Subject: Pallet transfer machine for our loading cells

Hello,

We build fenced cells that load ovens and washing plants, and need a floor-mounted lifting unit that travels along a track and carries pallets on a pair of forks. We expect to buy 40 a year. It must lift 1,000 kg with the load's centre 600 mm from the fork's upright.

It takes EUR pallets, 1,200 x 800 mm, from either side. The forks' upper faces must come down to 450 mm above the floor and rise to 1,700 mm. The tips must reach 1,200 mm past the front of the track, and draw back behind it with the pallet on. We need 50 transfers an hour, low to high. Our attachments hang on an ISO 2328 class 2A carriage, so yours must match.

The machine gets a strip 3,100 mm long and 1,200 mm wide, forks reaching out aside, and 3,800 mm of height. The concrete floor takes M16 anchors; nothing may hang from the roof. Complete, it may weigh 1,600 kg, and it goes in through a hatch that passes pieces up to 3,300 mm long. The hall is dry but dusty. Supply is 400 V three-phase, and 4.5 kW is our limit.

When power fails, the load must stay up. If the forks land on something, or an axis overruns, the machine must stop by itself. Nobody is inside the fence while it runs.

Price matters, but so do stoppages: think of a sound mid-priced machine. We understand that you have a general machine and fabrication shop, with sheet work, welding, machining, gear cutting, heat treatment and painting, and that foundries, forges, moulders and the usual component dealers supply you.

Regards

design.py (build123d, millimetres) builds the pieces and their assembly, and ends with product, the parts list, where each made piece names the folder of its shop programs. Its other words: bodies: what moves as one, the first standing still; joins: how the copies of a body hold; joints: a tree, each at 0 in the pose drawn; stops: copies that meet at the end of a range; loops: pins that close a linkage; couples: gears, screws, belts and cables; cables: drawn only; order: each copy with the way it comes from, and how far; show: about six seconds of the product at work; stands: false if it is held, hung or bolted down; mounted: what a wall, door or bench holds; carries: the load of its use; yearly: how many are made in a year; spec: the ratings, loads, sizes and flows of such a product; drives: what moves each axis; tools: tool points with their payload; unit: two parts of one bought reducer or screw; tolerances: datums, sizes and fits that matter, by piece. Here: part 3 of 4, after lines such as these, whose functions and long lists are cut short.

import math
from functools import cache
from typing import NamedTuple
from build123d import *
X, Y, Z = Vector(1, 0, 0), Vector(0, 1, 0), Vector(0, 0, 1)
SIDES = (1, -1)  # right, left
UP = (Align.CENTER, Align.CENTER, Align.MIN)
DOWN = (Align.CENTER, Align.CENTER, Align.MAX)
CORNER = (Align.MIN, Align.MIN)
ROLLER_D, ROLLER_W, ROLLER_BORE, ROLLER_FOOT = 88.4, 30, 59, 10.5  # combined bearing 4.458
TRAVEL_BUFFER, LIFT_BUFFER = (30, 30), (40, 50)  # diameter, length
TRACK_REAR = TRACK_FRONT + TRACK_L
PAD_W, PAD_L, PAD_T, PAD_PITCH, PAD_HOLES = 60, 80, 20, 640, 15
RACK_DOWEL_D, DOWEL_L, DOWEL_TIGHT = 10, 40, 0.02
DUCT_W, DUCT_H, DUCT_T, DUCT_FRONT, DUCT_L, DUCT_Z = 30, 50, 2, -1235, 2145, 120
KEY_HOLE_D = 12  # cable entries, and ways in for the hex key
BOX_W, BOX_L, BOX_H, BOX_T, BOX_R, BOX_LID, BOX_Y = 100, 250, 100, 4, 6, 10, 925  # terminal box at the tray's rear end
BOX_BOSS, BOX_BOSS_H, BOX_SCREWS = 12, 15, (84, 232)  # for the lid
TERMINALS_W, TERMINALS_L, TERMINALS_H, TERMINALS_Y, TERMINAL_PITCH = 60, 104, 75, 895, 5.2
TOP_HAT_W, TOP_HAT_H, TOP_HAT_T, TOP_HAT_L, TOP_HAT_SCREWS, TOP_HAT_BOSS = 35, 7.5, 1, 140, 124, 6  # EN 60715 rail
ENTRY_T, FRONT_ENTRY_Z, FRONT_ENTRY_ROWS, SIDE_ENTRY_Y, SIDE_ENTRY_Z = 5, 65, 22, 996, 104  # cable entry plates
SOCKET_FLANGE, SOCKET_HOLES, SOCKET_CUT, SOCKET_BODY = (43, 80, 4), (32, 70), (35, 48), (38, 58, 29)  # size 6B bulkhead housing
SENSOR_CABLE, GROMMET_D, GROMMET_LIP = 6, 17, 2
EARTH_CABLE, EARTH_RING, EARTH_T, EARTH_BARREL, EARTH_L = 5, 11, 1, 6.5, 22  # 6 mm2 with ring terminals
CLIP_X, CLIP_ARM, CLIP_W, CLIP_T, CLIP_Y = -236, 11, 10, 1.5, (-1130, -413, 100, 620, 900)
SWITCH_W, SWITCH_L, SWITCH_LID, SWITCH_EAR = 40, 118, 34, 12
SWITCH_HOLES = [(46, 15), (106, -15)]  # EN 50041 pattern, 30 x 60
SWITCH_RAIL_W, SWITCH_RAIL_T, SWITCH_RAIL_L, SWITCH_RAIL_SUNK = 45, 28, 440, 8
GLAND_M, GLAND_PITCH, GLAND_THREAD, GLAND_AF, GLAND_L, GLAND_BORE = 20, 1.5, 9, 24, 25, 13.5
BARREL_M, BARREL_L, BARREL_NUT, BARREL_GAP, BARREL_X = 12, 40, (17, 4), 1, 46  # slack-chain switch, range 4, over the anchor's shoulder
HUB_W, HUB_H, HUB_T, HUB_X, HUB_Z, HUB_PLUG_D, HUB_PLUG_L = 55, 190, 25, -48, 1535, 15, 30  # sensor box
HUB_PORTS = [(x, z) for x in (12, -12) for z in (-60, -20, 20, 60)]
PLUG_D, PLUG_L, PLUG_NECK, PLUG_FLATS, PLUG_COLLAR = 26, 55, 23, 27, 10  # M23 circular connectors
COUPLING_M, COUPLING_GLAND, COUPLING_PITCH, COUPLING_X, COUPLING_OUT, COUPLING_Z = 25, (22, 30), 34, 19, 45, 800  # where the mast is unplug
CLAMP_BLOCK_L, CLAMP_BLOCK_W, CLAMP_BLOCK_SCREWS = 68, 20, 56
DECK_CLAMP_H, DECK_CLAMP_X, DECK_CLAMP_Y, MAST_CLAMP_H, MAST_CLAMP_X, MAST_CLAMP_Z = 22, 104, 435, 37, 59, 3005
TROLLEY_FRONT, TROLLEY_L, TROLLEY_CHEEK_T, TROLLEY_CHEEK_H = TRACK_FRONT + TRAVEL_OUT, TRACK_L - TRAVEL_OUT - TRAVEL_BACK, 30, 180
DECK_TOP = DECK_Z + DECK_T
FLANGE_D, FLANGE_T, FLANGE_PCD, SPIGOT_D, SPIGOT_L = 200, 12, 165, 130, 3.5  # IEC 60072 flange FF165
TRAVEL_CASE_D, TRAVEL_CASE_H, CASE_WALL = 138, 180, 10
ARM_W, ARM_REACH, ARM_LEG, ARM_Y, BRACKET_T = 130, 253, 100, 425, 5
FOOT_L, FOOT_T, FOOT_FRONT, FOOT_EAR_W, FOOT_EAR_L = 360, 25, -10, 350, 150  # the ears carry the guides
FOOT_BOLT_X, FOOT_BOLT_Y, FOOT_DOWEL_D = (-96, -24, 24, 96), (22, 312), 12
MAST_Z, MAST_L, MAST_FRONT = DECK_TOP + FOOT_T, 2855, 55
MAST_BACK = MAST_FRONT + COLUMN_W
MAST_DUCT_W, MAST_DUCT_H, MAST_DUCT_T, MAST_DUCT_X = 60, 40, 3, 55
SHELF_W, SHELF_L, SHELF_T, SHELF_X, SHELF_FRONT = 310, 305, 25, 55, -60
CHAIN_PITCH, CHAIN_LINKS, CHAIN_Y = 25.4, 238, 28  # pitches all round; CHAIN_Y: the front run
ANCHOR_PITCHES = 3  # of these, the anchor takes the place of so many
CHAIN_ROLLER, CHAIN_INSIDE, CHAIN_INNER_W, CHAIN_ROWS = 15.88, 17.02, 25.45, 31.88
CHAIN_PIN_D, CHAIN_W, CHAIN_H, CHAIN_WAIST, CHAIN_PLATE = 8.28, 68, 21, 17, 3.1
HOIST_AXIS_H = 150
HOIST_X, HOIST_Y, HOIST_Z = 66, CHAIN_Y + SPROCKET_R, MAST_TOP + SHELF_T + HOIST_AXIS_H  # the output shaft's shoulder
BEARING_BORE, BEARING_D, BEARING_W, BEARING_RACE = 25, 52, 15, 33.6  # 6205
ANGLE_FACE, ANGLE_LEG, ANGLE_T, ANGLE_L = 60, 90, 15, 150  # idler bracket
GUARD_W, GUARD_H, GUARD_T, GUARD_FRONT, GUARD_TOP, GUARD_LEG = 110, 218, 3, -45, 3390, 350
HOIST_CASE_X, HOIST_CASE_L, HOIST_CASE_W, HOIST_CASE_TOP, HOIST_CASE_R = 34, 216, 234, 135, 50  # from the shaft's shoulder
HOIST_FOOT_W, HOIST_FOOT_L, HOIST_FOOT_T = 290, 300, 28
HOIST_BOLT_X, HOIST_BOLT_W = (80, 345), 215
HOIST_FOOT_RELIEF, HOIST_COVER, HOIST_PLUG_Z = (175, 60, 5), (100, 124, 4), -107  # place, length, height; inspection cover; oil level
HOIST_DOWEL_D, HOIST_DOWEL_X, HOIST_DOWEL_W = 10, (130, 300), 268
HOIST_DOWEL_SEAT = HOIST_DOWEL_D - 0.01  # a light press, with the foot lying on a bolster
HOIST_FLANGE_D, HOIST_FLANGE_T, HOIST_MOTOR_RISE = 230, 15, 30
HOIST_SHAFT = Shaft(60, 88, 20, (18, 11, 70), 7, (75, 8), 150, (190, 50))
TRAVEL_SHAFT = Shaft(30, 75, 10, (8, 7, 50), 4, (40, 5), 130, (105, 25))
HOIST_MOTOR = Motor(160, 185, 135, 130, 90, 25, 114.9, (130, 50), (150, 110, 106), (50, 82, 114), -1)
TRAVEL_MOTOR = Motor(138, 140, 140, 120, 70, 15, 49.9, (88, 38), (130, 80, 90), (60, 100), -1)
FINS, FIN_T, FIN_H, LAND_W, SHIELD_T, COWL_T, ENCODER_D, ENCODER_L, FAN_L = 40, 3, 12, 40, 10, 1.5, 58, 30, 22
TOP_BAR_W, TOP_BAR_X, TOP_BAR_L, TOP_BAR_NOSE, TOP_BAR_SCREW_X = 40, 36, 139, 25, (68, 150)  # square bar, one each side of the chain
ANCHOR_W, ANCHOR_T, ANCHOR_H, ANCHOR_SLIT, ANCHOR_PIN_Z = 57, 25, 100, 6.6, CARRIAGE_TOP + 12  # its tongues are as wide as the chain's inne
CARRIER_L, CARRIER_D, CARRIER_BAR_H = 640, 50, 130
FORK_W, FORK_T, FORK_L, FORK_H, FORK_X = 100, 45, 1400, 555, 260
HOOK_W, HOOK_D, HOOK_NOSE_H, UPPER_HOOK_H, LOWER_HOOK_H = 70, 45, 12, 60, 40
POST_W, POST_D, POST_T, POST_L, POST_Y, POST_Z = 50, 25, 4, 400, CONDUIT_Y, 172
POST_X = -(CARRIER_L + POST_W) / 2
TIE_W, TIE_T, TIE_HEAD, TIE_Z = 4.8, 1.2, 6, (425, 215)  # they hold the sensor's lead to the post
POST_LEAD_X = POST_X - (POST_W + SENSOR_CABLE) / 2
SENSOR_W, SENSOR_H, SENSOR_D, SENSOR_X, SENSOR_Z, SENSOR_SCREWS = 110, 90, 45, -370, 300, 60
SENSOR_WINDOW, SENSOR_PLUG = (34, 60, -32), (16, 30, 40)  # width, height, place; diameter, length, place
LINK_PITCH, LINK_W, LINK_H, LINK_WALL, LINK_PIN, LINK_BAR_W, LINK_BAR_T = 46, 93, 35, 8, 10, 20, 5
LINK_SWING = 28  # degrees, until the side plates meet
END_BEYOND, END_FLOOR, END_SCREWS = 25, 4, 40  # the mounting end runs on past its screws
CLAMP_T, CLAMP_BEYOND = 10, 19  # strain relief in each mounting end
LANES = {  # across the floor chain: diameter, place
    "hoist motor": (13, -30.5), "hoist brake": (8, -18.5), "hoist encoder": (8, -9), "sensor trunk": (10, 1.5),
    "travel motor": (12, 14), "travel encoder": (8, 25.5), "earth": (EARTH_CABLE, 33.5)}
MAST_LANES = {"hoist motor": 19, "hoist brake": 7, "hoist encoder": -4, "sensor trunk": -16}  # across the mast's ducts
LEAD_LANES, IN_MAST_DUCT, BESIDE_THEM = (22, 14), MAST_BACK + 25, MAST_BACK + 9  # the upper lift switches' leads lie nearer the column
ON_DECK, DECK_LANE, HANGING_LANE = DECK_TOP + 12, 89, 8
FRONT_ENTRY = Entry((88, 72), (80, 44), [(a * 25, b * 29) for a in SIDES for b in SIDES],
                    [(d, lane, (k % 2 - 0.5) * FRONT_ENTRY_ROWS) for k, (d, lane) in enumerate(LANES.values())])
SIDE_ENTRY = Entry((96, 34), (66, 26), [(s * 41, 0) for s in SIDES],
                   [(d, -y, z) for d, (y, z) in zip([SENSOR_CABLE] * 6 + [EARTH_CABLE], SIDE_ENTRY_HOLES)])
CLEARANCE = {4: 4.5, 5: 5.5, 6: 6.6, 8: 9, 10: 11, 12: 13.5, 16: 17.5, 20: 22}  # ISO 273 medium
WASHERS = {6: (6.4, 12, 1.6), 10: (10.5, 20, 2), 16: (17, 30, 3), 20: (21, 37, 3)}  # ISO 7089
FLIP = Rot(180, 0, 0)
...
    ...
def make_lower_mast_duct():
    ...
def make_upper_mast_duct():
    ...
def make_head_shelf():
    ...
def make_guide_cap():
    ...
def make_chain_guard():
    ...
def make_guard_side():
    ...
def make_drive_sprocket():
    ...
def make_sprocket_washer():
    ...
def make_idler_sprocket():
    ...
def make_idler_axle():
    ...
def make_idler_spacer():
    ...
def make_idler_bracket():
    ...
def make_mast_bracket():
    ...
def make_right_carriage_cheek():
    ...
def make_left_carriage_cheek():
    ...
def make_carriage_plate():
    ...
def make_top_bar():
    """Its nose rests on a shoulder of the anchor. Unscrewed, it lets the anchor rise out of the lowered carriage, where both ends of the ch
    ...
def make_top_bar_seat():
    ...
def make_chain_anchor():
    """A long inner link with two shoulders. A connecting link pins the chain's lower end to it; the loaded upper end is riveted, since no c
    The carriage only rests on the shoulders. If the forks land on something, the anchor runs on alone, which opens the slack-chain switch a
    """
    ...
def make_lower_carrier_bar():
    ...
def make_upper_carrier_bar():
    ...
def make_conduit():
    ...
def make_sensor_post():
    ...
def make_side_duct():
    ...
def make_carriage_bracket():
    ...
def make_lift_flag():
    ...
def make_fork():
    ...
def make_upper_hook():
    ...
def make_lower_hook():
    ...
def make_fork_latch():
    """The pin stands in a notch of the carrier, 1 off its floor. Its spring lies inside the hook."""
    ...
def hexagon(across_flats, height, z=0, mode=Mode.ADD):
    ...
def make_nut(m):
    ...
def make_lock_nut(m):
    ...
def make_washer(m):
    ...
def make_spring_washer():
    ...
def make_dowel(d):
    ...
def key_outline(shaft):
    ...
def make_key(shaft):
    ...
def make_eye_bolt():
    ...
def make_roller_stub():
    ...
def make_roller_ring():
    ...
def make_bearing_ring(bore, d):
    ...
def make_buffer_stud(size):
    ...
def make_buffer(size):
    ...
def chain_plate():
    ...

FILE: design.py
def inner_link():
    plate = chain_plate()
    with BuildPart() as link:
        for row in (s * CHAIN_ROWS / 2 for s in SIDES):
            extrude(Pos(0, 0, row) * plate, amount=CHAIN_INNER_W / 2, both=True)
            with Locations((0, 0, row)):
                Box(3 * CHAIN_PITCH, CHAIN_PITCH, CHAIN_INSIDE, mode=Mode.SUBTRACT)
                with GridLocations(CHAIN_PITCH, 0, 2, 1):
                    Cylinder(CHAIN_ROLLER / 2, CHAIN_INSIDE)
        with GridLocations(CHAIN_PITCH, 0, 2, 1):
            Hole(CHAIN_PIN_D / 2 + 0.04)
    return link.part


def outer_link():
    plate, outer = chain_plate(), (CHAIN_ROWS + CHAIN_INNER_W + CHAIN_PLATE) / 2 + 0.05
    with BuildPart() as link:
        for z, half in ((-outer, CHAIN_PLATE / 2), (0, CHAIN_PLATE), (outer, CHAIN_PLATE / 2)):
            extrude(Pos(0, 0, z) * plate, amount=half, both=True)
        with GridLocations(CHAIN_PITCH, 0, 2, 1):
            Cylinder(CHAIN_PIN_D / 2, CHAIN_W)
    return link.part


def make_lift_chain():
    """From the anchor's lower pin round both sprockets to its upper one; the first link is a connecting link, and the last is riveted."""
    first = int((HOIST_Z - ANCHOR_PIN_Z) / CHAIN_PITCH) + ANCHOR_PITCHES
    links, pins = (outer_link().solids(), inner_link().solids()), [chain_pin(first + k) for k in range(CHAIN_LINKS - ANCHOR_PITCHES + 1)]
    return Part(Compound([solid.moved(frame((a + b) / 2, b - a, X)) for k, (a, b) in enumerate(zip(pins, pins[1:])) for solid in links[k % 2]]).wrapped)


def link_sides(length, eye, pin):
    """The stepped side plates of an energy chain: the outer layer has the eye at the origin, and the inner layer the pin, `length` on."""
    layer, inside, reach = LINK_WALL / 2, LINK_W / 2 - LINK_WALL, length - 6
    with BuildSketch() as outer:
        Rectangle(reach if pin else length, LINK_H, align=(Align.MIN, Align.CENTER))
        if eye:
            Circle(LINK_H / 2)
            Circle(LINK_PIN / 2 + 0.1, mode=Mode.SUBTRACT)
        if pin:
            with Locations((length, 0)):
                Circle(LINK_H / 2 + 0.2, mode=Mode.SUBTRACT)
    with BuildSketch() as inner:
        with Locations((length, 0)):
            Rectangle(reach if eye else length, LINK_H, align=(Align.MAX, Align.CENTER))
            if pin:
                Circle(LINK_H / 2)
        if eye:
            Circle(LINK_H / 2 + 0.2, mode=Mode.SUBTRACT)
    extrude(Pos(0, 0, inside) * inner.sketch, amount=layer)
    extrude(Pos(0, 0, inside + layer) * outer.sketch, amount=layer)
    if pin:
        with Locations((length, 0, inside)):
            Cylinder(LINK_PIN / 2, LINK_WALL, align=UP)
    mirror(about=Plane.XY)


def make_link():
    with BuildPart() as link:
        link_sides(LINK_PITCH, eye=True, pin=True)
        with Locations(*[(LINK_PITCH / 2, s * (LINK_H - LINK_BAR_T) / 2) for s in SIDES]):
            Box(LINK_BAR_W, LINK_BAR_T, LINK_W - 2 * LINK_WALL)
    return link.part


def make_chain_end(chain, fixed):
    """A mounting end. The fixed one begins at the origin and ends in its pins; the moving one has its eyes at the origin."""
    length = chain.end_length
    pivot, way = (length, -1) if fixed else (0, 1)
    with BuildPart() as end:
        link_sides(length, eye=not fixed, pin=fixed)
        with Locations((pivot + way * (length + LINK_H / 2) / 2, (END_FLOOR - LINK_H) / 2)):
            Box(length - LINK_H / 2, END_FLOOR, LINK_W - 2 * LINK_WALL)  # mounting foot
        drill(Holes([Pos(pivot, 0) * spot for spot in chain.end_screws(way)], CLEARANCE[6], END_FLOOR))
    return end.part


def make_cable_clamp(lanes):
    with BuildPart() as clamp:
        with BuildSketch(Plane.YZ):
            with Locations((END_FLOOR / 2, 0)):
                Rectangle(LINK_H - END_FLOOR, LINK_W - 2 * LINK_WALL)
            for d, lane in lanes:
                with Locations((0, -lane)):
                    Circle(d / 2, mode=Mode.SUBTRACT)
        extrude(amount=CLAMP_T / 2, both=True)
    return clamp.part


# ================================================================ Bought: gearmotors
def make_hoist_gearbox():
    back, foot = HOIST_CASE_X + HOIST_CASE_L, -HOIST_AXIS_H
    band = back - 70  # the raised joint between the case's two castings
    with BuildPart() as gearbox:
        for x, length, swell in ((HOIST_CASE_X, HOIST_CASE_L, 0), (band, 22, 6), (band + 36, 8, 4)):
            with BuildSketch(Plane.YZ.offset(x)) as case:
                with Locations((0, foot)):
                    Rectangle(HOIST_CASE_W + 2 * swell, HOIST_AXIS_H + HOIST_CASE_TOP + 2 * swell, align=(Align.CENTER, Align.MIN))
                fillet(case.vertices().group_by(Axis.Y)[-1], HOIST_CASE_R)
            extrude(amount=length)
            if not swell:
                fillet(gearbox.faces().sort_by(Axis.X)[0].edges().filter_by(lambda edge: edge.center().Z > foot + 1), 14)
        with Locations(*[(HOIST_CASE_X + 22, 0, z) for z in range(-90, 90, 32)]):
            Box(band - HOIST_CASE_X - 44, HOIST_CASE_W + 8, 9, align=(Align.MIN, Align.CENTER, Align.CENTER))  # cooling ribs
        with Locations(*[(sum(HOIST_BOLT_X) / 2 - HOIST_X, s * (HOIST_FOOT_W / 2 - 30), foot) for s in SIDES]):
            Box(HOIST_FOOT_L, 60, HOIST_FOOT_T, align=UP)
        with Locations((HOIST_FOOT_RELIEF[0] - HOIST_X, 0, foot)):
            Box(HOIST_FOOT_RELIEF[1], HOIST_FOOT_W, HOIST_FOOT_RELIEF[2], align=UP, mode=Mode.SUBTRACT)  # between the feet's pads
        with Locations(frame((HOIST_CASE_X, 0, 0), Y, -X)):
            Cone(85, 62, HOIST_CASE_X - 2, align=UP)  # output bearing and lip seal
        with Locations(frame((back, 0, HOIST_MOTOR_RISE), Y, X)):
            Cylinder(HOIST_FLANGE_D / 2, HOIST_FLANGE_T, align=UP)
            with Locations((0, 0, HOIST_FLANGE_T)):
                with PolarLocations(HOIST_FLANGE_D / 2 - 10, 8, 22.5):
                    Cylinder(7, 7, align=UP)  # bolt heads
        with Locations(((HOIST_CASE_X + band) / 2, 0, HOIST_CASE_TOP)):
            Box(*HOIST_COVER, align=UP)
            Cylinder(9, 16, align=UP)  # breather
            with GridLocations(HOIST_COVER[0] - 16, HOIST_COVER[1] - 16, 2, 2):
                Cylinder(5, 2 * HOIST_COVER[2] + 2, align=UP)  # the cover's screw heads
        with Locations(frame((HOIST_CASE_X + 24, -HOIST_CASE_W / 2, HOIST_PLUG_Z), X, -Y), Pos(back - 18, -HOIST_CASE_W / 2 + HOIST_CASE_R, HOIST_CASE_TOP)):
            Cylinder(8, 6, align=UP)  # oil level and filler plugs
        with BuildSketch(Plane.YZ.offset(HOIST_CASE_X + CASE_WALL)):
            with Locations((0, (HOIST_CASE_TOP + foot) / 2)):
                RectangleRounded(HOIST_CASE_W - 2 * CASE_WALL, HOIST_CASE_TOP - foot - 2 * CASE_WALL, HOIST_CASE_R)
        extrude(amount=HOIST_CASE_L - 2 * CASE_WALL, mode=Mode.SUBTRACT)
        drill(Holes([frame((0, 0, 0), Y, -X)], HOIST_SHAFT.d + 10.1, HOIST_CASE_X + CASE_WALL),
              Holes([frame((back + HOIST_FLANGE_T, 0, HOIST_MOTOR_RISE), Y, X)], HOIST_MOTOR.shaft + 1, HOIST_FLANGE_T + CASE_WALL),
              *own(HOIST_AT, HOIST_SCREW.clear(HOIST_FOOT_T), HOIST_BOLTS.clear(HOIST_FOOT_T), dowelled(HOIST_DOWEL_AT, HOIST_DOWEL_SEAT, above=HOIST_FOOT_T, tight=False)))
    return gearbox.part


def make_travel_gearbox():
    r = TRAVEL_CASE_D / 2
    with BuildPart() as gearbox:
        with BuildSketch(Plane.XZ):
            Polygon((0, 0), (SPIGOT_D / 2 - 8, 0), (SPIGOT_D / 2 - 8, -SPIGOT_L), (SPIGOT_D / 2 - 0.02, -SPIGOT_L), (SPIGOT_D / 2 - 0.02, 0), (FLANGE_D / 2, 0), (FLANGE_D / 2, FLANGE_T),
                    (r - 15, FLANGE_T), (r - 15, 30), (r, 45), (r, TRAVEL_CASE_H), (0, TRAVEL_CASE_H), align=None)
        revolve(axis=Axis.Z)
        with Locations((0, 0, 50)):
            Cylinder(r - CASE_WALL, TRAVEL_CASE_H - CASE_WALL - 50, align=UP, mode=Mode.SUBTRACT)
        drill(Holes([FLIP], TRAVEL_SHAFT.d + 10.1, 50), Holes([Pos(0, 0, TRAVEL_CASE_H)], TRAVEL_MOTOR.shaft + 1, CASE_WALL), *own(TRAVEL_AT, FLANGE_SCREWS.clear()))
    return gearbox.part


def make_output_shaft(shaft):
    with BuildPart() as output:
        Cylinder(shaft.d / 2 - 0.01, shaft.length, align=UP)
        chamfer(output.edges().group_by(Axis.Z)[-1], 1)
        Cylinder(shaft.d / 2 + 5, shaft.inside, align=DOWN)
        with Locations((0, 0, -shaft.inside / 2 + 10)):
            Cylinder(shaft.wheel[0] / 2, shaft.wheel[1], align=DOWN)
        extrude(key_outline(shaft), amount=shaft.seat, mode=Mode.SUBTRACT)
        drill(Holes([Pos(0, 0, shaft.length)], shaft.screw, 2.5 * shaft.screw))
    return output.part


def make_stator(motor):
    r, (out, width, length) = motor.d / 2, motor.box
    with BuildPart() as stator:
        Cylinder(motor.flange / 2, SHIELD_T, align=UP)
        with BuildSketch():
            Circle(r - FIN_H)
            with PolarLocations(r - FIN_H, FINS):
                Rectangle(2 * FIN_H - 2, FIN_T)
            with PolarLocations(r - FIN_H, 2, 225, 180):
                Rectangle(2 * FIN_H - 8, LAND_W)  # plain lands, where a foot-mounted motor has its feet
        extrude(amount=motor.frame)
        with PolarLocations(motor.flange / 2 - 9, 4, 45):
            Cylinder(7, SHIELD_T + 7, align=UP)  # the flange's bolt heads
        Cylinder(r - FIN_H - 2, motor.frame + SHIELD_T, align=UP)
        with BuildSketch(Plane.YZ.offset(r - FIN_H - 12)):
            with Locations((0, (motor.glands[0] + motor.glands[-1]) / 2)):
                RectangleRounded(width, length, 8)
        extrude(amount=out - r + FIN_H + 12)  # terminal box
        with Locations((0, 0, SHIELD_T)):
            Cylinder(motor.rotor / 2 + 0.4, motor.frame - SHIELD_T, align=UP, mode=Mode.SUBTRACT)
        Hole(motor.shaft / 2 + 0.05)
        drill(Holes(gland_places(motor), GLAND_M, 2 * GLAND_THREAD))
    return stator.part


def make_rotor(motor):
    fan, r = motor.frame + motor.cowl - FAN_L - 10, motor.d / 2 - 10
    with BuildPart() as rotor:
        with Locations((0, 0, -motor.reach)):
            Cylinder(motor.shaft / 2, motor.reach + fan + FAN_L, align=UP)
        with Locations((0, 0, 2 * SHIELD_T)):
            Cylinder(motor.rotor / 2, motor.frame - 3 * SHIELD_T, align=UP)
        with Locations((0, 0, fan)):
            Cylinder(r, 2, align=UP)
            with PolarLocations(r - 20, 9):
                Box(38, 2, FAN_L, align=UP)
    return rotor.part


def make_brake(motor):
    d, length = motor.brake
    with BuildPart() as brake:
        with Locations((0, 0, motor.frame + SHIELD_T)):
            Cylinder(d / 2, length, align=UP)
        chamfer(brake.edges().group_by(Axis.Z)[-1], 3)
        Hole(motor.shaft / 2 + 0.5)
    return brake.part


def make_encoder(motor):
    with BuildPart() as encoder:
        with Locations((0, 0, motor.frame + SHIELD_T + motor.brake[1])):
            Cylinder(ENCODER_D / 2, ENCODER_L, align=UP)
        chamfer(encoder.edges().group_by(Axis.Z)[-1], 2)
        Hole(motor.shaft / 2 + 0.1)
    return encoder.part


def make_cowl(motor):
    r = motor.d / 2
    with BuildPart() as cowl:
        with Locations((0, 0, motor.frame)):
            Cylinder(r, motor.cowl, align=UP)
        fillet(cowl.edges().group_by(Axis.Z)[-1], 10)
        offset(amount=-COWL_T, openings=cowl.faces().sort_by(Axis.Z)[0])
        with Locations((0, 0, motor.frame + motor.cowl)):
            for radius, count in ((0.3 * r, 8), (0.5 * r, 14), (0.7 * r, 20)):
                with PolarLocations(radius, count):
                    Box(8, 8, 2 * COWL_T, mode=Mode.SUBTRACT)  # air inlet
    return cowl.part


# ================================================================ Bought: switches, sensors and plugs
def make_switch():
    with BuildPart() as switch:
        Box(SWITCH_W, SWITCH_W, SWITCH_W, align=(Align.MIN, Align.CENTER, Align.MIN))  # sensing head
        chamfer(switch.edges(), 2)
        with Locations((SWITCH_W - 2, 0)):
            Box(SWITCH_L - SWITCH_W + 2, SWITCH_W, SWITCH_LID, align=(Align.MIN, Align.CENTER, Align.MIN))
        with Locations(*[(x, y, SWITCH_EAR) for x, y in SWITCH_HOLES]):
            Box(11, 11, SWITCH_W, align=UP, mode=Mode.SUBTRACT)
        with Locations(*SWITCH_HOLES):
            Hole(5.3 / 2)
        drill(Holes([SWITCH_GLAND], GLAND_M, GLAND_THREAD + 2))
    return switch.part


def make_gland():
    with BuildPart() as gland:
        Cylinder(GLAND_AF / 2 - 1, GLAND_L, align=UP)
        fillet(gland.edges().group_by(Axis.Z)[-1], 4)
        hexagon(GLAND_AF, 4)
        hexagon(GLAND_AF, 9, 9)
        Cylinder(GLAND_M / 2, GLAND_THREAD, align=DOWN)
        Hole(GLAND_BORE / 2)
    return gland.part


def make_chain_switch():
    with BuildPart() as switch:
        with Locations((0, 0, BARREL_GAP - TOP_BAR_NOSE)):
            Cylinder(BARREL_M / 2, BARREL_L, align=UP)
        hexagon(*BARREL_NUT)  # its lock nut
    return switch.part


def socket_front():
    """The hexagon of an M23 socket, and the keyed neck that the plug screws on to."""
    hexagon(PLUG_FLATS, 4)
    Cylinder(PLUG_NECK / 2, 2 * PLUG_COLLAR, align=UP)


def make_motor_socket():
    with BuildPart() as socket:
        socket_front()
        Cylinder(GLAND_M / 2, GLAND_THREAD, align=DOWN)
    return socket.part


def make_mast_socket():
    with BuildPart() as socket:
        Cylinder(COUPLING_GLAND[0] / 2, COUPLING_GLAND[1], align=DOWN)  # its cable gland
        fillet(socket.edges().group_by(Axis.Z)[0], 3)
        Cylinder(COUPLING_M / 2, GLAND_THREAD, align=DOWN)
        socket_front()
    return socket.part


def make_plug():
    with BuildPart() as plug:
        with Locations((0, 0, PLUG_COLLAR)):
            Cylinder(PLUG_NECK / 2, PLUG_L, align=UP)
            Cylinder(PLUG_D / 2, 2 * PLUG_COLLAR, align=UP)  # coupling nut
        fillet(plug.edges().group_by(Axis.Z)[-1], 3)
        Cylinder(PLUG_NECK / 2, 2 * PLUG_COLLAR, align=UP, mode=Mode.SUBTRACT)
    return plug.part


def make_terminal_box():
    with BuildPart() as box:
        with BuildSketch():
            RectangleRounded(BOX_W, BOX_L, BOX_R)
        extrude(amount=BOX_H)
        fillet(box.edges().group_by(Axis.Z)[0], BOX_T / 2)
        with BuildSketch(Plane.XY.offset(BOX_T)):
            RectangleRounded(BOX_W - 2 * BOX_T, BOX_L - 2 * BOX_T, BOX_R - BOX_T)
        extrude(amount=BOX_H, mode=Mode.SUBTRACT)
        for holes, high in zip(BOX_THREADS, (BOX_BOSS_H, TOP_HAT_BOSS)):
            with Locations(*holes.at):
                Cylinder(BOX_BOSS / 2, high, align=DOWN)
        for at, window in [(at, entry.window) for at, entry in ENTRIES] + [(at, SOCKET_CUT) for at in SOCKET_AT]:
            with BuildSketch(Plane(BOX_AT.inverse() * at)):
                RectangleRounded(*window, 3)
            extrude(amount=-BOX_T, mode=Mode.SUBTRACT)
        drill(*BOX_THREADS, *own(BOX_AT, BOX_FIXING.clear()))
    return box.part


def make_terminal_box_lid():
    with BuildPart() as lid:
        with BuildSketch(Plane.XY.offset(BOX_H)):
            RectangleRounded(BOX_W, BOX_L, BOX_R)
        extrude(amount=BOX_LID)
        fillet(lid.edges().group_by(Axis.Z)[-1], BOX_T / 2)
        with BuildSketch(Plane.XY.offset(BOX_H)):
            RectangleRounded(BOX_W - 2 * BOX_T, BOX_L - 2 * BOX_T, BOX_R - BOX_T)
            with GridLocations(*BOX_SCREWS, 2, 2):
                Circle(BOX_BOSS / 2, mode=Mode.SUBTRACT)
        extrude(amount=BOX_LID - BOX_T, mode=Mode.SUBTRACT)
        drill(*own(BOX_AT, LID_SCREWS.clear()))
    return lid.part


def make_terminal_strip():
    with BuildPart() as strip:
        Box(TOP_HAT_W, TOP_HAT_L, TOP_HAT_H, align=UP)
        with Locations((0, 0, TOP_HAT_T)):
            Box(TOP_HAT_W - 10, TOP_HAT_L, TOP_HAT_H, align=UP, mode=Mode.SUBTRACT)
        with Locations((0, 0, TOP_HAT_H)):
            Box(TERMINALS_W, TERMINALS_L, TERMINALS_H, align=UP)
        with Locations((0, 0, TOP_HAT_H + TERMINALS_H)):
            with GridLocations(0, TERMINAL_PITCH, 1, round(TERMINALS_L / TERMINAL_PITCH) - 1):
                Box(TERMINALS_W, 0.6, 2, mode=Mode.SUBTRACT)  # between the terminals
        drill(*own(TERMINALS_AT, TOP_HAT_FIXING.clear()))
    return strip.part


def make_entry_plate(entry):
    with BuildPart() as plate:
        with BuildSketch():
            RectangleRounded(*entry.size, 5)
            for d, *spot in entry.holes + [(CLEARANCE[ENTRY_SCREWS.m], *spot) for spot in entry.screws]:
                with Locations(tuple(spot)):
                    Circle(d / 2, mode=Mode.SUBTRACT)
        extrude(amount=ENTRY_T)
    return plate.part


def make_clamp_block(high, lanes):
    """Two screws draw it down on the cables; each of `lanes` is a cable's diameter, its place across, and its height."""
    with BuildPart() as block:
        with BuildSketch(Plane.XZ):
            Rectangle(CLAMP_BLOCK_L, high, align=(Align.CENTER, Align.MIN))
            for d, *spot in lanes:
                with Locations(tuple(spot)):
                    Circle(d / 2, mode=Mode.SUBTRACT)
        extrude(amount=CLAMP_BLOCK_W / 2, both=True)
        with GridLocations(CLAMP_BLOCK_SCREWS, 0, 2, 1):
            Hole(CLEARANCE[DECK_CLAMP_SCREWS.m] / 2)
    return block.part


def make_deck_cable_clamp():
    return make_clamp_block(DECK_CLAMP_H, [(LANES[name][0], DECK_LANE - LANES[name][1] - DECK_CLAMP_X, ON_DECK - DECK_TOP) for name in MAST_LANES])


def make_mast_cable_clamp():
    cables = [(LANES[name][0], lane, IN_MAST_DUCT) for name, lane in MAST_LANES.items() if "hoist" in name] + [(SENSOR_CABLE, lane, BESIDE_THEM) for lane in LEAD_LANES]
    return make_clamp_block(MAST_CLAMP_H, [(d, MAST_DUCT_X + lane - MAST_CLAMP_X, y - MAST_BACK) for d, lane, y in cables])


def make_sensor_box():
    with BuildPart() as box:
        with BuildSketch():
            RectangleRounded(HUB_W, HUB_H, 6)
        extrude(amount=HUB_T)
        with Locations(*[(x, z, HUB_T) for x, z in HUB_PORTS]):
            Cylinder(HUB_PLUG_D / 2, HUB_PLUG_L, align=UP)  # keyed M12 plugs in their sockets
        with Locations(frame((0, HUB_H / 2, HUB_T / 2), X, Y)):
            Cylinder(9, 15, align=UP)  # the trunk cable's gland
        drill(*own(HUB_AT, HUB_FIXING.clear()))
    return box.part


def make_pallet_sensor():
    with BuildPart() as sensor:
        Box(SENSOR_W, SENSOR_D, SENSOR_H, align=(Align.CENTER, Align.MIN, Align.CENTER))
        fillet(sensor.edges().filter_by(Axis.Y), 8)
        with Locations((SENSOR_WINDOW[2] - 2, 0)):
            Box(SENSOR_WINDOW[0], 3, SENSOR_WINDOW[1], align=(Align.CENTER, Align.MIN, Align.CENTER), mode=Mode.SUBTRACT)
        drill(*own(SENSOR_AT, SENSOR_FIXING.clear()))
    return sensor.part


def make_sensor_window():
    with BuildPart() as window:
        with Locations((SENSOR_WINDOW[2] - 2, 0)):
            Box(SENSOR_WINDOW[0], 3, SENSOR_WINDOW[1], align=(Align.CENTER, Align.MIN, Align.CENTER))
    return window.part


def make_sensor_plug():
    d, length, x = SENSOR_PLUG
    with BuildPart() as plug:
        with Locations((x, SENSOR_D / 2, -SENSOR_H / 2)):
            Cylinder(d / 2, length, align=DOWN)
        chamfer(plug.edges().group_by(Axis.Z)[0], 3)
    return plug.part


def make_connector():
    with BuildPart() as connector:
        for (w, h, length), radius in ((SOCKET_FLANGE, 5), (SOCKET_BODY, 6)):
            with BuildSketch():
                RectangleRounded(w, h, radius)
            extrude(amount=length)
        with BuildSketch():
            RectangleRounded(SOCKET_CUT[0] - 1, SOCKET_CUT[1] - 1, 3)  # the insert's terminals
        extrude(amount=-2 * BOX_T)
        with BuildSketch(Plane.XY.offset(SOCKET_BODY[2])):
            RectangleRounded(SOCKET_BODY[0] - 6, SOCKET_BODY[1] - 6, 4)
            with Locations((0, SOCKET_BODY[1] / 2 - 4)):
                Rectangle(6, 6, mode=Mode.SUBTRACT)  # key
        extrude(amount=-15, mode=Mode.SUBTRACT)
        drill(*own(SOCKET_AT[0], SOCKET_SCREWS.only(0, 1, 2, 3).clear()))
    return connector.part


def make_clip():
    r = SENSOR_CABLE / 2 + CLIP_T
    with BuildPart() as clip:
        with BuildSketch(Plane.XZ):
            Rectangle(CLIP_ARM + 5, 2 * CLIP_T, align=CORNER)
            with Locations((0, r)):
                Circle(r)
                Circle(r - CLIP_T, mode=Mode.SUBTRACT)
        extrude(amount=CLIP_W / 2, both=True)
        with Locations((CLIP_ARM, 0)):
            Hole(CLEARANCE[4] / 2)
    return clip.part


def make_cable_tie():
    with BuildSketch() as loop:
        RectangleRounded(POST_W, POST_D, 2 * POST_T)
        with Locations((POST_LEAD_X - POST_X, 0)):
            Circle(SENSOR_CABLE / 2)
            with Locations((SENSOR_CABLE / 2, 0)):
                Rectangle(SENSOR_CABLE, SENSOR_CABLE)
    with BuildPart() as tie:
        with BuildSketch():
            offset(loop.sketch, TIE_T)
            with Locations((0, POST_D / 2)):
                Rectangle(TIE_HEAD, TIE_HEAD, align=(Align.CENTER, Align.MIN))
        extrude(amount=TIE_W / 2, both=True)
        extrude(loop.sketch, amount=TIE_W, both=True, mode=Mode.SUBTRACT)
    return tie.part


def make_grommet():
    with BuildPart() as grommet:
        Cylinder(KEY_HOLE_D / 2, DUCT_T, align=DOWN)
        Cylinder(GROMMET_D / 2, GROMMET_LIP, align=UP)
        with Locations((0, 0, -DUCT_T)):
            Cone(KEY_HOLE_D / 2 - 1, KEY_HOLE_D / 2 + 0.8, GROMMET_LIP, align=DOWN)  # snaps through the wall
        Hole(SENSOR_CABLE / 2 + 0.5)
    return grommet.part


def make_earth_terminal():
    with BuildPart() as terminal:
        Cylinder(EARTH_RING / 2, EARTH_T, align=UP)
        Box(EARTH_L, EARTH_BARREL - 1, EARTH_T, align=(Align.MIN, Align.CENTER, Align.MIN))
        with BuildSketch(Plane.YZ.offset(EARTH_L)):
            with Locations((0, EARTH_BARREL / 2 + 0.2)):
                Circle(EARTH_BARREL / 2)
        extrude(amount=-EARTH_L / 2)
        Hole(CLEARANCE[6] / 2 - 0.1)
    return terminal.part


# ================================================================ Assembly
TROLLEY_BUFFER_AT, CARRIAGE_BUFFER_AT = ([block * BUFFER_SEAT for block in blocks] for blocks in (TROLLEY_BLOCK_AT, CARRIAGE_BLOCK_AT))
ROLLER_AT = TROLLEY_ROLLER_AT + CARRIAGE_ROLLER_AT

if __name__ == "__main__":
    link, switch = make_link(), make_switch()
    assembly = Compound(children=[
        *[at * make_sleeper() for at in SLEEPER_AT],  # Sleeper
        *[at * make_track_guide() for at in TRACK_GUIDE_AT],  # Track guide
        RAIL_AT[0] * make_near_rail_tube(),  # Near rail tube-1
        RAIL_AT[1] * make_far_rail_tube(),  # Far rail tube-1
        *[at * make_front_plate() for at in FRONT_PLATE_AT],  # Front plate
        *[at * make_rear_plate() for at in REAR_PLATE_AT],  # Rear plate
        BEAM_AT * make_rack_beam(),  # Rack beam-1
        BEAM_AT * FLIP * make_beam_cap(),  # Beam cap-1
        *[at * make_rack_pad() for at in PAD_AT],  # Rack pad
        RACK_AT * make_rack(),  # Rack-1
        *[at * Pos(0, 0, 2 - PAD_T) * make_dowel(RACK_DOWEL_D) for at in RACK_DOWEL_AT],  # Rack dowel
        TRAY_AT * make_tray(),  # Tray-1
        BOX_AT * make_terminal_box(),  # Terminal box-1
        BOX_AT * make_terminal_box_lid(),  # Terminal box lid-1
        TERMINALS_AT * make_terminal_strip(),  # Terminal strip-1
        FRONT_ENTRY_AT * make_entry_plate(FRONT_ENTRY),  # Front cable entry plate-1
        SIDE_ENTRY_AT * make_entry_plate(SIDE_ENTRY),  # Side cable entry plate-1
        SOCKET_AT[0] * make_connector(),  # Power connector-1
        SOCKET_AT[1] * make_connector(),  # Signal connector-1

        DUCT_AT * make_track_duct(),  # Track duct-1
        *[at * make_grommet() for at in GROMMET_AT],  # Grommet
        *[at * make_clip() for at in CLIP_AT + MAST_CLIP_AT],  # Cable clip
        *[at * make_switch_rail() for at in TRAVEL_RAIL_AT + LIFT_RAIL_AT],  # Switch rail
        *[at * make_washer(6) for screws in (TRAVEL_RAIL_SCREWS, LIFT_RAIL_SCREWS) for at in screws.out(SWITCH_RAIL_T - SWITCH_RAIL_SUNK)],  # Switch rail washer
        *[at * make_earth_terminal() for at in EARTH_AT],  # Earth terminal
        *[at * Pos(0, 0, EARTH_T) * make_spring_washer() for at in EARTH_AT],  # Earth lock washer
        *[at * make_switch_block() for at in SWITCH_BLOCK_AT + LIFT_BLOCK_AT],  # Switch block
        *[at * switch for at in TRAVEL_SWITCH_AT],  # Travel switch
        *[at * switch for at in OVERTRAVEL_AT + LIFT_FINAL_AT],  # Overtravel switch
        *[at * switch for at in LIFT_SWITCH_AT],  # Lift switch
        *[at * make_gland() for at in TRACK_GLAND_AT],  # Track gland
        *[at * make_gland() for at in LIFT_GLAND_AT],  # Lift switch gland
        *[at * make_gland() for at in HOIST_GLANDS],  # Motor gland
        *[at * make_motor_socket() for at in TRAVEL_SOCKETS],  # Motor socket
        *[at * make_plug() for at in TRAVEL_SOCKETS],  # Motor plug
        *[at * make_mast_socket() for at in COUPLING_AT],  # Mast socket
        *[at * make_plug() for at in COUPLING_AT],  # Mast plug
        COUPLING_BRACKET_AT * make_coupling_bracket(),  # Coupling bracket-1
        DECK_CLAMP_AT * make_deck_cable_clamp(),  # Deck cable clamp-1
        MAST_CLAMP_AT * make_mast_cable_clamp(),  # Mast cable clamp-1

        DECK_AT * make_deck(),  # Deck-1
        TROLLEY_CHEEK_AT[0] * make_right_trolley_cheek(),  # Right trolley cheek-1
        TROLLEY_CHEEK_AT[1] * make_left_trolley_cheek(),  # Left trolley cheek-1
        *[at * make_buffer_block() for at in TROLLEY_BLOCK_AT + CARRIAGE_BLOCK_AT],  # Buffer block
        *[at * make_buffer_stud(TRAVEL_BUFFER) for at in TROLLEY_BUFFER_AT],  # Buffer stud
        *[at * make_buffer(TRAVEL_BUFFER) for at in TROLLEY_BUFFER_AT],  # Buffer
        *[at * make_buffer_stud(LIFT_BUFFER) for at in CARRIAGE_BUFFER_AT],  # Lift buffer stud
        *[at * make_buffer(LIFT_BUFFER) for at in CARRIAGE_BUFFER_AT],  # Lift buffer
        *[at * make_roller_stub() for at in ROLLER_AT],  # Roller stub
        *[at * make_roller_ring() for at in ROLLER_AT],  # Roller
        TRAVEL_AT * make_travel_gearbox(),  # Travel gearbox-1
        PINION_AT * make_output_shaft(TRAVEL_SHAFT),  # Travel output shaft-1
        TRAVEL_MOTOR_AT * make_stator(TRAVEL_MOTOR),  # Travel motor stator-1
        TRAVEL_MOTOR_AT * make_rotor(TRAVEL_MOTOR),  # Travel motor rotor-1
        TRAVEL_MOTOR_AT * make_brake(TRAVEL_MOTOR),  # Travel brake-1
        TRAVEL_MOTOR_AT * make_encoder(TRAVEL_MOTOR),  # Travel encoder-1
        TRAVEL_MOTOR_AT * make_cowl(TRAVEL_MOTOR),  # Travel fan cowl-1
        PINION_AT * make_key(TRAVEL_SHAFT),  # Pinion key-1
        PINION_AT * make_pinion(),  # Pinion-1
        PINION_SCREW.at[0] * make_pinion_washer(),  # Pinion washer-1
        ARM_AT * make_chain_arm(),  # Chain arm-1
        *[at * make_travel_flag() for at in FLAG_AT],  # Travel flag

        FOOT_AT * make_foot_plate(),  # Foot plate-1
        *[at * Pos(0, 0, -DOWEL_L / 2) * make_dowel(FOOT_DOWEL_D) for at in FOOT_DOWEL_AT],  # Foot dowel
        *[at * make_washer(20) for at in FOOT_BOLTS.out(FOOT_T)],  # Foot washer
        COLUMN_AT * make_column(),  # Column-1
        *[at * make_mast_guide() for at in MAST_GUIDE_AT],  # Mast guide
        *[at * make_gusset() for at in GUSSET_AT],  # Gusset
        HEAD_BAR_AT * make_head_bar(),  # Head bar-1
        *[at * make_tension_lug() for at in LUG_AT],  # Tension lug
        *[at * make_nut(8) for at in JACK_SCREWS.at],  # Jack screw lock nut
        LOCK_LUG_AT * make_locking_lug(),  # Locking lug-1
        LOWER_DUCT_AT * make_lower_mast_duct(),  # Lower mast duct-1
        UPPER_DUCT_AT * make_upper_mast_duct(),  # Upper mast duct-1
        IDLER_AT * make_idler_sprocket(),  # Idler sprocket-1
        IDLER_AT * make_idler_axle(),  # Idler axle-1
        *[at * make_bearing_ring(BEARING_BORE, BEARING_RACE) for at in BEARING_AT],  # Idler bearing inner ring
        *[at * make_bearing_ring(BEARING_RACE + 0.1, BEARING_D) for at in BEARING_AT],  # Idler bearing outer ring
        *[at * Pos(0, 0, BEARING_W) * make_idler_spacer() for at in BEARING_AT],  # Idler spacer
        *[at * make_idler_bracket() for at in ANGLE_AT],  # Idler bracket
        *[at * make_washer(10) for at in ANGLE_SCREWS.out(ANGLE_T)],  # Idler bracket washer
        SHELF_AT * make_head_shelf(),  # Head shelf-1
        GUIDE_CAP_AT * make_guide_cap(),  # Guide cap-1
        HOIST_AT * make_hoist_gearbox(),  # Hoist gearbox-1
        SPROCKET_AT * make_output_shaft(HOIST_SHAFT),  # Hoist output shaft-1
        HOIST_MOTOR_AT * make_stator(HOIST_MOTOR),  # Hoist motor stator-1
        HOIST_MOTOR_AT * make_rotor(HOIST_MOTOR),  # Hoist motor rotor-1
        HOIST_MOTOR_AT * make_brake(HOIST_MOTOR),  # Hoist brake-1
        HOIST_MOTOR_AT * make_encoder(HOIST_MOTOR),  # Hoist encoder-1
        HOIST_MOTOR_AT * make_cowl(HOIST_MOTOR),  # Hoist fan cowl-1
        *[at * make_washer(16) for at in HOIST_WASHER_AT],  # Hoist washer
        *[at * FLIP * make_lock_nut(16) for at in HOIST_BOLTS.out(-SHELF_T - WASHERS[16][2])],  # Hoist nut
        *[at * Pos(0, 0, HOIST_FOOT_T - DOWEL_L) * make_dowel(HOIST_DOWEL_D) for at in HOIST_DOWEL_AT],  # Hoist dowel
        SPROCKET_AT * make_key(HOIST_SHAFT),  # Sprocket key-1
        SPROCKET_AT * make_drive_sprocket(),  # Drive sprocket-1
        SPROCKET_SCREW.at[0] * make_sprocket_washer(),  # Sprocket washer-1
        make_lift_chain(),  # Lift chain-1
        GUARD_AT * make_chain_guard(),  # Chain guard-1
        GUARD_SIDE_AT * make_guard_side(),  # Guard side-1
        BARREL_AT * make_chain_switch(),  # Chain switch-1
        HUB_AT * make_sensor_box(),  # Sensor box-1
        MAST_BRACKET_AT * make_mast_bracket(),  # Mast bracket-1

        CARRIAGE_PLATE_AT * make_carriage_plate(),  # Carriage plate-1
        CARRIAGE_CHEEK_AT[0] * make_right_carriage_cheek(),  # Right carriage cheek-1
        CARRIAGE_CHEEK_AT[1] * make_left_carriage_cheek(),  # Left carriage cheek-1
        *[at * make_top_bar_seat() for at in BAR_SEAT_AT],  # Top bar seat
        *[at * make_top_bar() for at in TOP_BAR_AT],  # Top bar
        UPPER_BAR_AT * make_upper_carrier_bar(),  # Upper carrier bar-1
        LOWER_BAR_AT * make_lower_carrier_bar(),  # Lower carrier bar-1
        CONDUIT_AT * make_conduit(),  # Conduit-1
        POST_AT * make_sensor_post(),  # Sensor post-1
        ANCHOR_AT * make_chain_anchor(),  # Chain anchor-1
        *[at * make_eye_bolt() for at in EYE_AT],  # Eye bolt
        *[at * make_fork() for at in FORK_AT],  # Fork
        *[at * make_upper_hook() for at in UPPER_HOOK_AT],  # Upper hook
        *[at * make_lower_hook() for at in LOWER_HOOK_AT],  # Lower hook
        *[at * make_fork_latch() for at in LATCH_AT],  # Fork latch
        SENSOR_AT * make_pallet_sensor(),  # Pallet sensor-1
        SENSOR_AT * make_sensor_window(),  # Pallet sensor window-1
        SENSOR_AT * make_sensor_plug(),  # Pallet sensor plug-1
        *[Pos(POST_X, POST_Y, z) * make_cable_tie() for z in TIE_Z],  # Cable tie
        SIDE_DUCT_AT * make_side_duct(),  # Side duct-1
        CARRIAGE_BRACKET_AT * make_carriage_bracket(),  # Carriage bracket-1
        *[at * make_lift_flag() for at in LIFT_FLAG_AT],  # Lift flag

        FLOOR_CHAIN.start * Pos(-FLOOR_CHAIN.end_length, 0) * make_chain_end(FLOOR_CHAIN, fixed=True),  # Floor chain fixed end-1
        *[at * link for at in FLOOR_CHAIN.places()[:-1]],  # Floor chain link
        FLOOR_CHAIN.places()[-1] * make_chain_end(FLOOR_CHAIN, fixed=False),  # Floor chain moving end-1
        *[at * make_cable_clamp(LANES.values()) for at in FLOOR_CLAMP_AT],  # Floor chain cable clamp
        HANGING_CHAIN.start * Pos(-HANGING_CHAIN.end_length, 0) * make_chain_end(HANGING_CHAIN, fixed=True),  # Hanging chain fixed end-1
        *[at * link for at in HANGING_CHAIN.places()[:-1]],  # Hanging chain link
        HANGING_CHAIN.places()[-1] * make_chain_end(HANGING_CHAIN, fixed=False),  # Hanging chain moving end-1
        *[at * make_cable_clamp([(SENSOR_CABLE, s * HANGING_LANE) for s in SIDES]) for at in HANGING_CLAMP_AT],  # Hanging chain cable clamp
        *[at * make_nut(6) for at in END_NUT_AT],  # Chain end nut
        *[at * make_washer(6) for at in HANGING_BOLTS.out(BRACKET_T)],  # Hanging chain washer

        *LEVELLING.placed(),  # Levelling screw
        *REAR_SCREWS.placed(),  # Rear plate screw
        *RACK_SCREWS.placed(),  # Rack screw
        *TRAY_SCREWS.placed(),  # Tray screw, thread lock
        *FLOOR_END_SCREWS.placed(),  # Floor chain screw
        *BOX_FIXING.placed(),  # Terminal box screw
        *LID_SCREWS.placed(),  # Lid screw
        *TOP_HAT_FIXING.placed(),  # Terminal rail screw
        *ENTRY_SCREWS.placed(),  # Entry plate screw
        *SOCKET_SCREWS.placed(),  # Connector screw
        *DUCT_SCREWS.placed(),  # Track duct screw, thread lock
        *CLIP_SCREWS.placed(),  # Clip screw
        *MAST_CLIP_SCREWS.placed(),  # Mast clip screw
        *DECK_CLAMP_SCREWS.placed(),  # Deck clamp screw
        *MAST_CLAMP_SCREWS.placed(),  # Mast clamp screw
        *COUPLING_FIXING.placed(),  # Coupling bracket screw, thread lock
        *LOCK_BOLT.placed(),  # Carriage locking bolt
        *TRAVEL_RAIL_SCREWS.placed(),  # Travel rail screw
        *LIFT_RAIL_SCREWS.placed(),  # Lift rail screw
        *BLOCK_SCREWS.placed(),  # Switch block screw
        *LIFT_BLOCK_SCREWS.placed(),  # Lift block screw
        *TRACK_SWITCH_SCREWS.placed(),  # Track switch screw
        *LIFT_SWITCH_SCREWS.placed(),  # Lift switch screw
        *TRACK_EARTHING.placed(),  # Track earth screw
        *TROLLEY_EARTHING.placed(),  # Trolley earth screw
        *FLANGE_SCREWS.placed(),  # Flange screw
        *PINION_SCREW.placed(),  # Pinion screw, thread lock
        *ARM_FIXING.placed(),  # Chain arm screw, thread lock
        *FLAG_FIXING.placed(),  # Travel flag screw, thread lock
        *FOOT_BOLTS.placed(),  # Foot bolt
        *ANGLE_SCREWS.placed(),  # Idler bracket screw
        *AXLE_SCREWS.placed(),  # Axle screw, thread lock
        *JACK_SCREWS.placed(),  # Jack screw
        *SHELF_SCREWS.placed(),  # Shelf screw, thread lock
        *CAP_SCREWS.placed(),  # Guide cap screw, thread lock
        *HOIST_SCREW.placed(),  # Hoist screw, thread lock
        *HOIST_BOLTS.placed(),  # Hoist bolt
        *SPROCKET_SCREW.placed(),  # Sprocket screw, thread lock
        *GUARD_FIXING.placed(),  # Guard screw, thread lock
        *GUARD_FOOT_FIXING.placed(),  # Guard foot screw, thread lock
        *HUB_FIXING.placed(),  # Sensor box screw
        *MAST_BRACKET_FIXING.placed(),  # Mast bracket screw, thread lock
        *CHAIN_END_BOLTS.placed(),  # Chain end bolt, thread lock
        *HANGING_BOLTS.placed(),  # Hanging chain bolt, thread lock
        *TOP_BAR_SCREWS.placed(),  # Top bar screw, thread lock
        *FORK_STOPS.placed(),  # Fork stop screw, thread lock
        *SENSOR_FIXING.placed(),  # Pallet sensor screw
        *SIDE_DUCT_SCREWS.placed(),  # Side duct screw, thread lock
        *CARRIAGE_BRACKET_FIXING.placed(),  # Carriage bracket screw, thread lock
        *LIFT_FLAG_FIXING.placed(),  # Lift flag screw, thread lock
    ])


# ================================================================ Order of assembly
def each(piece, count, first=1):
    return [f"{piece}-{k}" for k in range(first, first + count)]


def one(*pieces):
    return [f"{piece}-1" for piece in pieces]


def put(copies, way=Z, travel=60, then=None):
    """`then`: a second move, from the place outward, where something stands in the straight way."""
    if then:
        return [{"put": copies, "path": [xyz(way * travel), xyz(then)]}]
    return [{"put": copies, "from": xyz(way), "travel": travel}]


def put_on(piece, places, first=1, travel=60, then=None):
    """Copies that come in along their own z, those of one direction in one step."""
    ways = {}
    for copy, place in zip(each(piece, len(places), first), places):
        ways.setdefault(tuple(xyz(z_of(place))), []).append(copy)
    return [step for way, copies in ways.items() for step in put(copies, Vector(way), travel, then)]


def fasten(screws):
    return put_on(screws.name, screws.at, travel=screws.length + 3)


def group(name, steps, way, travel):
    return [{"group": name, "steps": steps}, *put(["@" + name], way, travel)]


def running_gear(first, rollers, buffer, buffers):
    """The stubs are welded in bare; they get their rollers, and the blocks their buffers, when the frame is cold and painted."""
    steps = put_on("Roller stub", rollers, first, 20) + put_on("Roller", rollers, first, 45)
    return steps + [step for k, at in enumerate(buffers, 1) for step in put([f"{buffer} stud-{k}", f"{buffer}-{k}"], z_of(at), 25)]


def gearmotor(name):
    return one(*[f"{name} {part}" for part in ("gearbox", "output shaft", "motor stator", "motor rotor", "brake", "encoder", "fan cowl")])


def fork_steps(k):
    """The fork slides on from the right with its latch lifted, and the latch then drops into a notch."""
    return put([f"Fork-{k}", f"Upper hook-{k}", f"Lower hook-{k}"], X, CARRIER_L + FORK_W) + put([f"Fork latch-{k}"], Z, UPPER_HOOK_H + 5)


def plug_in(name, places):
    return put_on(f"{name} socket", places, travel=COUPLING_GLAND[1] + 5) + put_on(f"{name} plug", places, travel=2 * PLUG_COLLAR)


def idler_bearing(k, way):
    return put([f"Idler bearing inner ring-{k}", f"Idler bearing outer ring-{k}"], way)


def foot_bolts(first, way):
    return put(each("Foot washer", 4, first), Z, 20, 150 * way) + put(each(FOOT_BOLTS.name, 4, first), Z, FOOT_BOLTS.length + 3, 150 * way)


def snap_together(name, chain):
    ends = one(f"{name} chain moving end") + [f"{name} chain cable clamp-2"]
    return [{"put": [copy], "in_place": "opened"} for copy in each(f"{name} chain link", chain.links) + ends]


TRACK_STEPS = [
    *put(each("Sleeper", 3)), *put(each("Track guide", 2)), *put(one("Near rail tube", "Far rail tube", "Rack beam"), Z, 150),
    *put(each("Front plate", 2) + one("Beam cap"), -Y), *put(each("Rack pad", 4)),
    *fasten(LEVELLING), *put(one("Rack")), *fasten(RACK_SCREWS), *put(each("Rack dowel", 4), Z, 80),
    *put(one("Tray"), Z, 150), *fasten(TRAY_SCREWS), *put(one("Floor chain fixed end", "Floor chain cable clamp"), Z, 100), *fasten(FLOOR_END_SCREWS),
    *group("terminal box", [
        *put(one("Terminal box")), *put(one("Terminal strip"), Z, BOX_H), *fasten(TOP_HAT_FIXING), *put(one("Power connector", "Signal connector"), Y), *fasten(SOCKET_SCREWS),
        *put(one("Front cable entry plate"), -Y), *put(one("Side cable entry plate"), -X), *fasten(ENTRY_SCREWS)], Z, 150),
    *fasten(BOX_FIXING), *put(one("Terminal box lid")), *fasten(LID_SCREWS),
    *put(one("Track duct"), Z, 100), *fasten(DUCT_SCREWS), *put(each("Grommet", 2), Z, 20),
    *put(each("Switch rail", 2) + each("Switch block", 2)), *put_on("Cable clip", CLIP_AT), *put(each("Switch rail washer", 4), Z, 20),
    *fasten(TRAVEL_RAIL_SCREWS), *fasten(BLOCK_SCREWS), *fasten(CLIP_SCREWS),
    *put(["Earth terminal-1"]), *put(["Earth lock washer-1"]), *fasten(TRACK_EARTHING),
    *put(each("Travel switch", 4) + each("Overtravel switch", 2)), *fasten(TRACK_SWITCH_SCREWS), *put_on("Track gland", TRACK_GLAND_AT, travel=15, then=60 * Z)]
TROLLEY_STEPS = group("trolley", [
    *put(one("Deck")), *put(one("Right trolley cheek", "Left trolley cheek"), -Z), *put_on("Buffer block", TROLLEY_BLOCK_AT),
    *running_gear(1, TROLLEY_ROLLER_AT, "Buffer", TROLLEY_BUFFER_AT)], Y, TRACK_REAR - TROLLEY_FRONT + 20)
CLOSING_STEPS = put(each("Rear plate", 2), Y) + fasten(REAR_SCREWS)

MAST_STEPS = [
    *put(each("Travel flag", 2), X), *put(["Travel flag-3"], -X), *fasten(FLAG_FIXING), *put(one("Chain arm"), Z, 120), *fasten(ARM_FIXING),
    *put(["Earth terminal-2"]), *put(["Earth lock washer-2"]), *fasten(TROLLEY_EARTHING),
    *group("mast", [
        *put(one("Foot plate")), *put(one("Column")), *put(["Mast guide-1"], X), *put(["Mast guide-2"], -X), *put(one("Head bar")),
        *put(each("Gusset", 2) + one("Lower mast duct", "Upper mast duct"), Y), *put(each("Tension lug", 2) + one("Locking lug"), -Y)], Z, 100),
    *put(each("Foot dowel", 2)), *foot_bolts(1, -Y), *foot_bolts(5, Y),
    *put(one("Sensor box", "Coupling bracket", "Mast cable clamp"), Y), *fasten(HUB_FIXING), *fasten(COUPLING_FIXING), *fasten(MAST_CLAMP_SCREWS), *fasten(LOCK_BOLT),
    *plug_in("Mast", COUPLING_AT), *put(one("Deck cable clamp")), *fasten(DECK_CLAMP_SCREWS),
    *put(each("Switch block", 2, 3), Y, 100), *fasten(LIFT_BLOCK_SCREWS), *put_on("Cable clip", MAST_CLIP_AT, len(CLIP_AT) + 1), *fasten(MAST_CLIP_SCREWS),
    *put(each("Switch rail", 2, 3), Y, 100), *put(each("Switch rail washer", 4, 5), X, 20), *fasten(LIFT_RAIL_SCREWS),
    *put(each("Lift switch", 4) + each("Overtravel switch", 2, 3), Y, 100), *fasten(LIFT_SWITCH_SCREWS),
    *put_on("Lift switch gland", LIFT_GLAND_AT, travel=15, then=100 * Y), *put(one("Mast bracket"), Y, 200), *fasten(MAST_BRACKET_FIXING),
    *group("travel drive", [
        *put(gearmotor("Travel")), *plug_in("Motor", TRAVEL_SOCKETS), *put(one("Pinion key"), X, 10),
        *put(one("Pinion"), -Z, 90), *put(one("Pinion washer"), -Z), *fasten(PINION_SCREW)], Z, 120),
    *fasten(FLANGE_SCREWS),
    *group("idler", [
        *put(one("Idler sprocket")), *idler_bearing(1, X), *put(one("Idler axle"), -X, 80), *idler_bearing(2, -X),
        *put_on("Idler spacer", BEARING_AT), *put(["Idler bracket-1"], X), *put(["Idler bracket-2"], -X), *fasten(AXLE_SCREWS)], -Y, 150),
    *put(each("Idler bracket washer", 4), -Y, 10), *fasten(ANGLE_SCREWS), *put(each("Jack screw lock nut", 2)), *fasten(JACK_SCREWS)]
CARRIAGE_STEPS = group("carriage", [
    *put(one("Carriage plate")), *put(one("Right carriage cheek"), X), *put(one("Left carriage cheek"), -X), *put(each("Top bar seat", 2)),
    *put_on("Buffer block", CARRIAGE_BLOCK_AT, 5), *put(one("Upper carrier bar", "Lower carrier bar"), -Y), *put(one("Conduit"), -Y), *put(one("Sensor post"), -X),
    *running_gear(5, CARRIAGE_ROLLER_AT, "Lift buffer", CARRIAGE_BUFFER_AT)], Z, MAST_L + 100)
HOIST_STEPS = [
    *put(one("Head shelf", "Guide cap")), *fasten(SHELF_SCREWS), *fasten(CAP_SCREWS),
    *group("hoist", [
        *put(gearmotor("Hoist")), *put(each("Hoist dowel", 2)), *put_on("Motor gland", HOIST_GLANDS), *put(one("Sprocket key"), Plane(SPROCKET_AT).x_dir, 10),
        *put(one("Drive sprocket"), -X, 100), *put(one("Sprocket washer"), -X), *fasten(SPROCKET_SCREW)], Z, 100),
    *put(each("Hoist washer", 4), Z, 10), *fasten(HOIST_SCREW),
    *put(["Hoist bolt-1", "Hoist bolt-3"], Z, HOIST_BOLTS.length + 0.5, -100 * Y), *put(["Hoist bolt-2"], Z, HOIST_BOLTS.length + 0.5, 100 * Y),
    *put(each("Hoist washer", 3, 5), -Z, 35), *put(each("Hoist nut", 3), -Z, 35)]
# The carriage stands on its buffers. The chain is threaded; in the open, 150 above its place, the anchor is riveted to its upper end and pinned to its lower one;
# the hoist then lowers the anchor between the seats, and the top bars shut it in.
ANCHOR_STEPS = put(one("Chain anchor"), Z, 150)
CHAIN_STEPS = [
    {"put": one("Lift chain"), "in_place": "threaded"},
    *group("guard", put(one("Guard side")) + put(one("Chain guard"), X), Z, GUARD_LEG), *fasten(GUARD_FOOT_FIXING), *fasten(GUARD_FIXING)]
FORK_STEPS = [
    *put(each("Top bar", 2)), *put_on(TOP_BAR_SCREWS.name, TOP_BAR_SCREWS.at, travel=TOP_BAR_SCREWS.length + TOP_BAR_W, then=-100 * Y),
    *put(one("Chain switch"), Z, 35), *put(each("Eye bolt", 2), Z, 35),
    *put(one("Pallet sensor", "Pallet sensor window", "Pallet sensor plug"), Y), *fasten(SENSOR_FIXING), {"put": each("Cable tie", 2), "in_place": "tied"},
    *put(one("Side duct", "Lift flag"), X), *put(["Lift flag-2"], -X), *fasten(SIDE_DUCT_SCREWS), *fasten(LIFT_FLAG_FIXING), *put(one("Carriage bracket"), X), *fasten(CARRIAGE_BRACKET_FIXING),
    *fork_steps(2), *fork_steps(1), *fasten(FORK_STOPS)]
ENERGY_CHAIN_STEPS = [
    *snap_together("Floor", FLOOR_CHAIN), *put(one("Hanging chain fixed end", "Hanging chain cable clamp"), X), *snap_together("Hanging", HANGING_CHAIN),
    *put_on("Hanging chain washer", HANGING_BOLTS.at, travel=5, then=150 * X),
    *[step for bolts in (CHAIN_END_BOLTS, HANGING_BOLTS) for step in put_on(bolts.name, bolts.at, travel=bolts.length + 4, then=150 * X)],
    *put_on("Chain end nut", END_NUT_AT, travel=45, then=150 * X)]


def copies_in(steps):
    return [copy for step in steps for copy in (copies_in(step["steps"]) if "group" in step else step["put"]) if copy[0] != "@"]


# ================================================================ Bodies, joints and welds
TURNING = {  # body: what carries it, its axis, its copies
    "pinion": ("trolley", TRAVEL_AT, one("Travel output shaft", "Pinion key", "Pinion", "Pinion washer", PINION_SCREW.name)),
    "travel rotor": ("trolley", TRAVEL_MOTOR_AT, one("Travel motor rotor")),
    "sprocket": ("trolley", SPROCKET_AT * FLIP, one("Hoist output shaft", "Sprocket key", "Drive sprocket", "Sprocket washer", SPROCKET_SCREW.name)),
    "hoist rotor": ("trolley", HOIST_MOTOR_AT, one("Hoist motor rotor")),
    "idler": ("trolley", IDLER_AT, one("Idler sprocket") + each("Idler bearing outer ring", 2)),
    **{f"roller {k}": ("trolley" if k <= 4 else "carriage", at * Pos(0, 0, ROLLER_FOOT + ROLLER_W / 2), [f"Roller-{k}"]) for k, at in enumerate(ROLLER_AT, 1)},
}
TURNING_COPIES = [copy for _, _, copies in TURNING.values() for copy in copies]
RIDING = {
    "track": copies_in(TRACK_STEPS + CLOSING_STEPS),
    "trolley": copies_in(TROLLEY_STEPS + MAST_STEPS + HOIST_STEPS + CHAIN_STEPS) + one("Floor chain moving end", "Hanging chain fixed end", "Hanging chain cable clamp")
    + ["Floor chain cable clamp-2"] + each(CHAIN_END_BOLTS.name, 2) + each(HANGING_BOLTS.name, 2) + each("Hanging chain washer", 2) + each("Chain end nut", 4),
    "carriage": copies_in(CARRIAGE_STEPS + ANCHOR_STEPS + FORK_STEPS) + one("Hanging chain moving end") + ["Hanging chain cable clamp-2"]
    + each(HANGING_BOLTS.name, 2, 3) + each("Hanging chain washer", 2, 3) + each("Chain end nut", 2, 5),
}
CHAIN_BODIES = ((FLOOR_CHAIN, "Floor chain link", "track", "trolley"), (HANGING_CHAIN, "Hanging chain link", "trolley", "carriage"))


def link_hinges(chain, fixed_on):
    hinges = []
    for k, (place, angle) in enumerate(zip(chain.places(), chain.angles()), 1):
        swing = {"range": [round(-LINK_SWING - angle, 2), round(LINK_SWING - angle, 2)], "limp": True}
        if chain is FLOOR_CHAIN and k == 1:
            swing = {"range": [0, LINK_SWING], "slack": True}  # a link like the others, which lies on the tray and can only rise
        hinges.append({"name": f"{chain.name} {k}", "type": "hinge", "on": f"{chain.name} {k - 1}" if k > 1 else fixed_on, "moves": f"{chain.name} {k}",
                       "at": xyz(place.position), "axis": xyz(z_of(place)), **swing})
    return hinges


CHEEKS = one("Right trolley cheek", "Left trolley cheek", "Right carriage cheek", "Left carriage cheek")
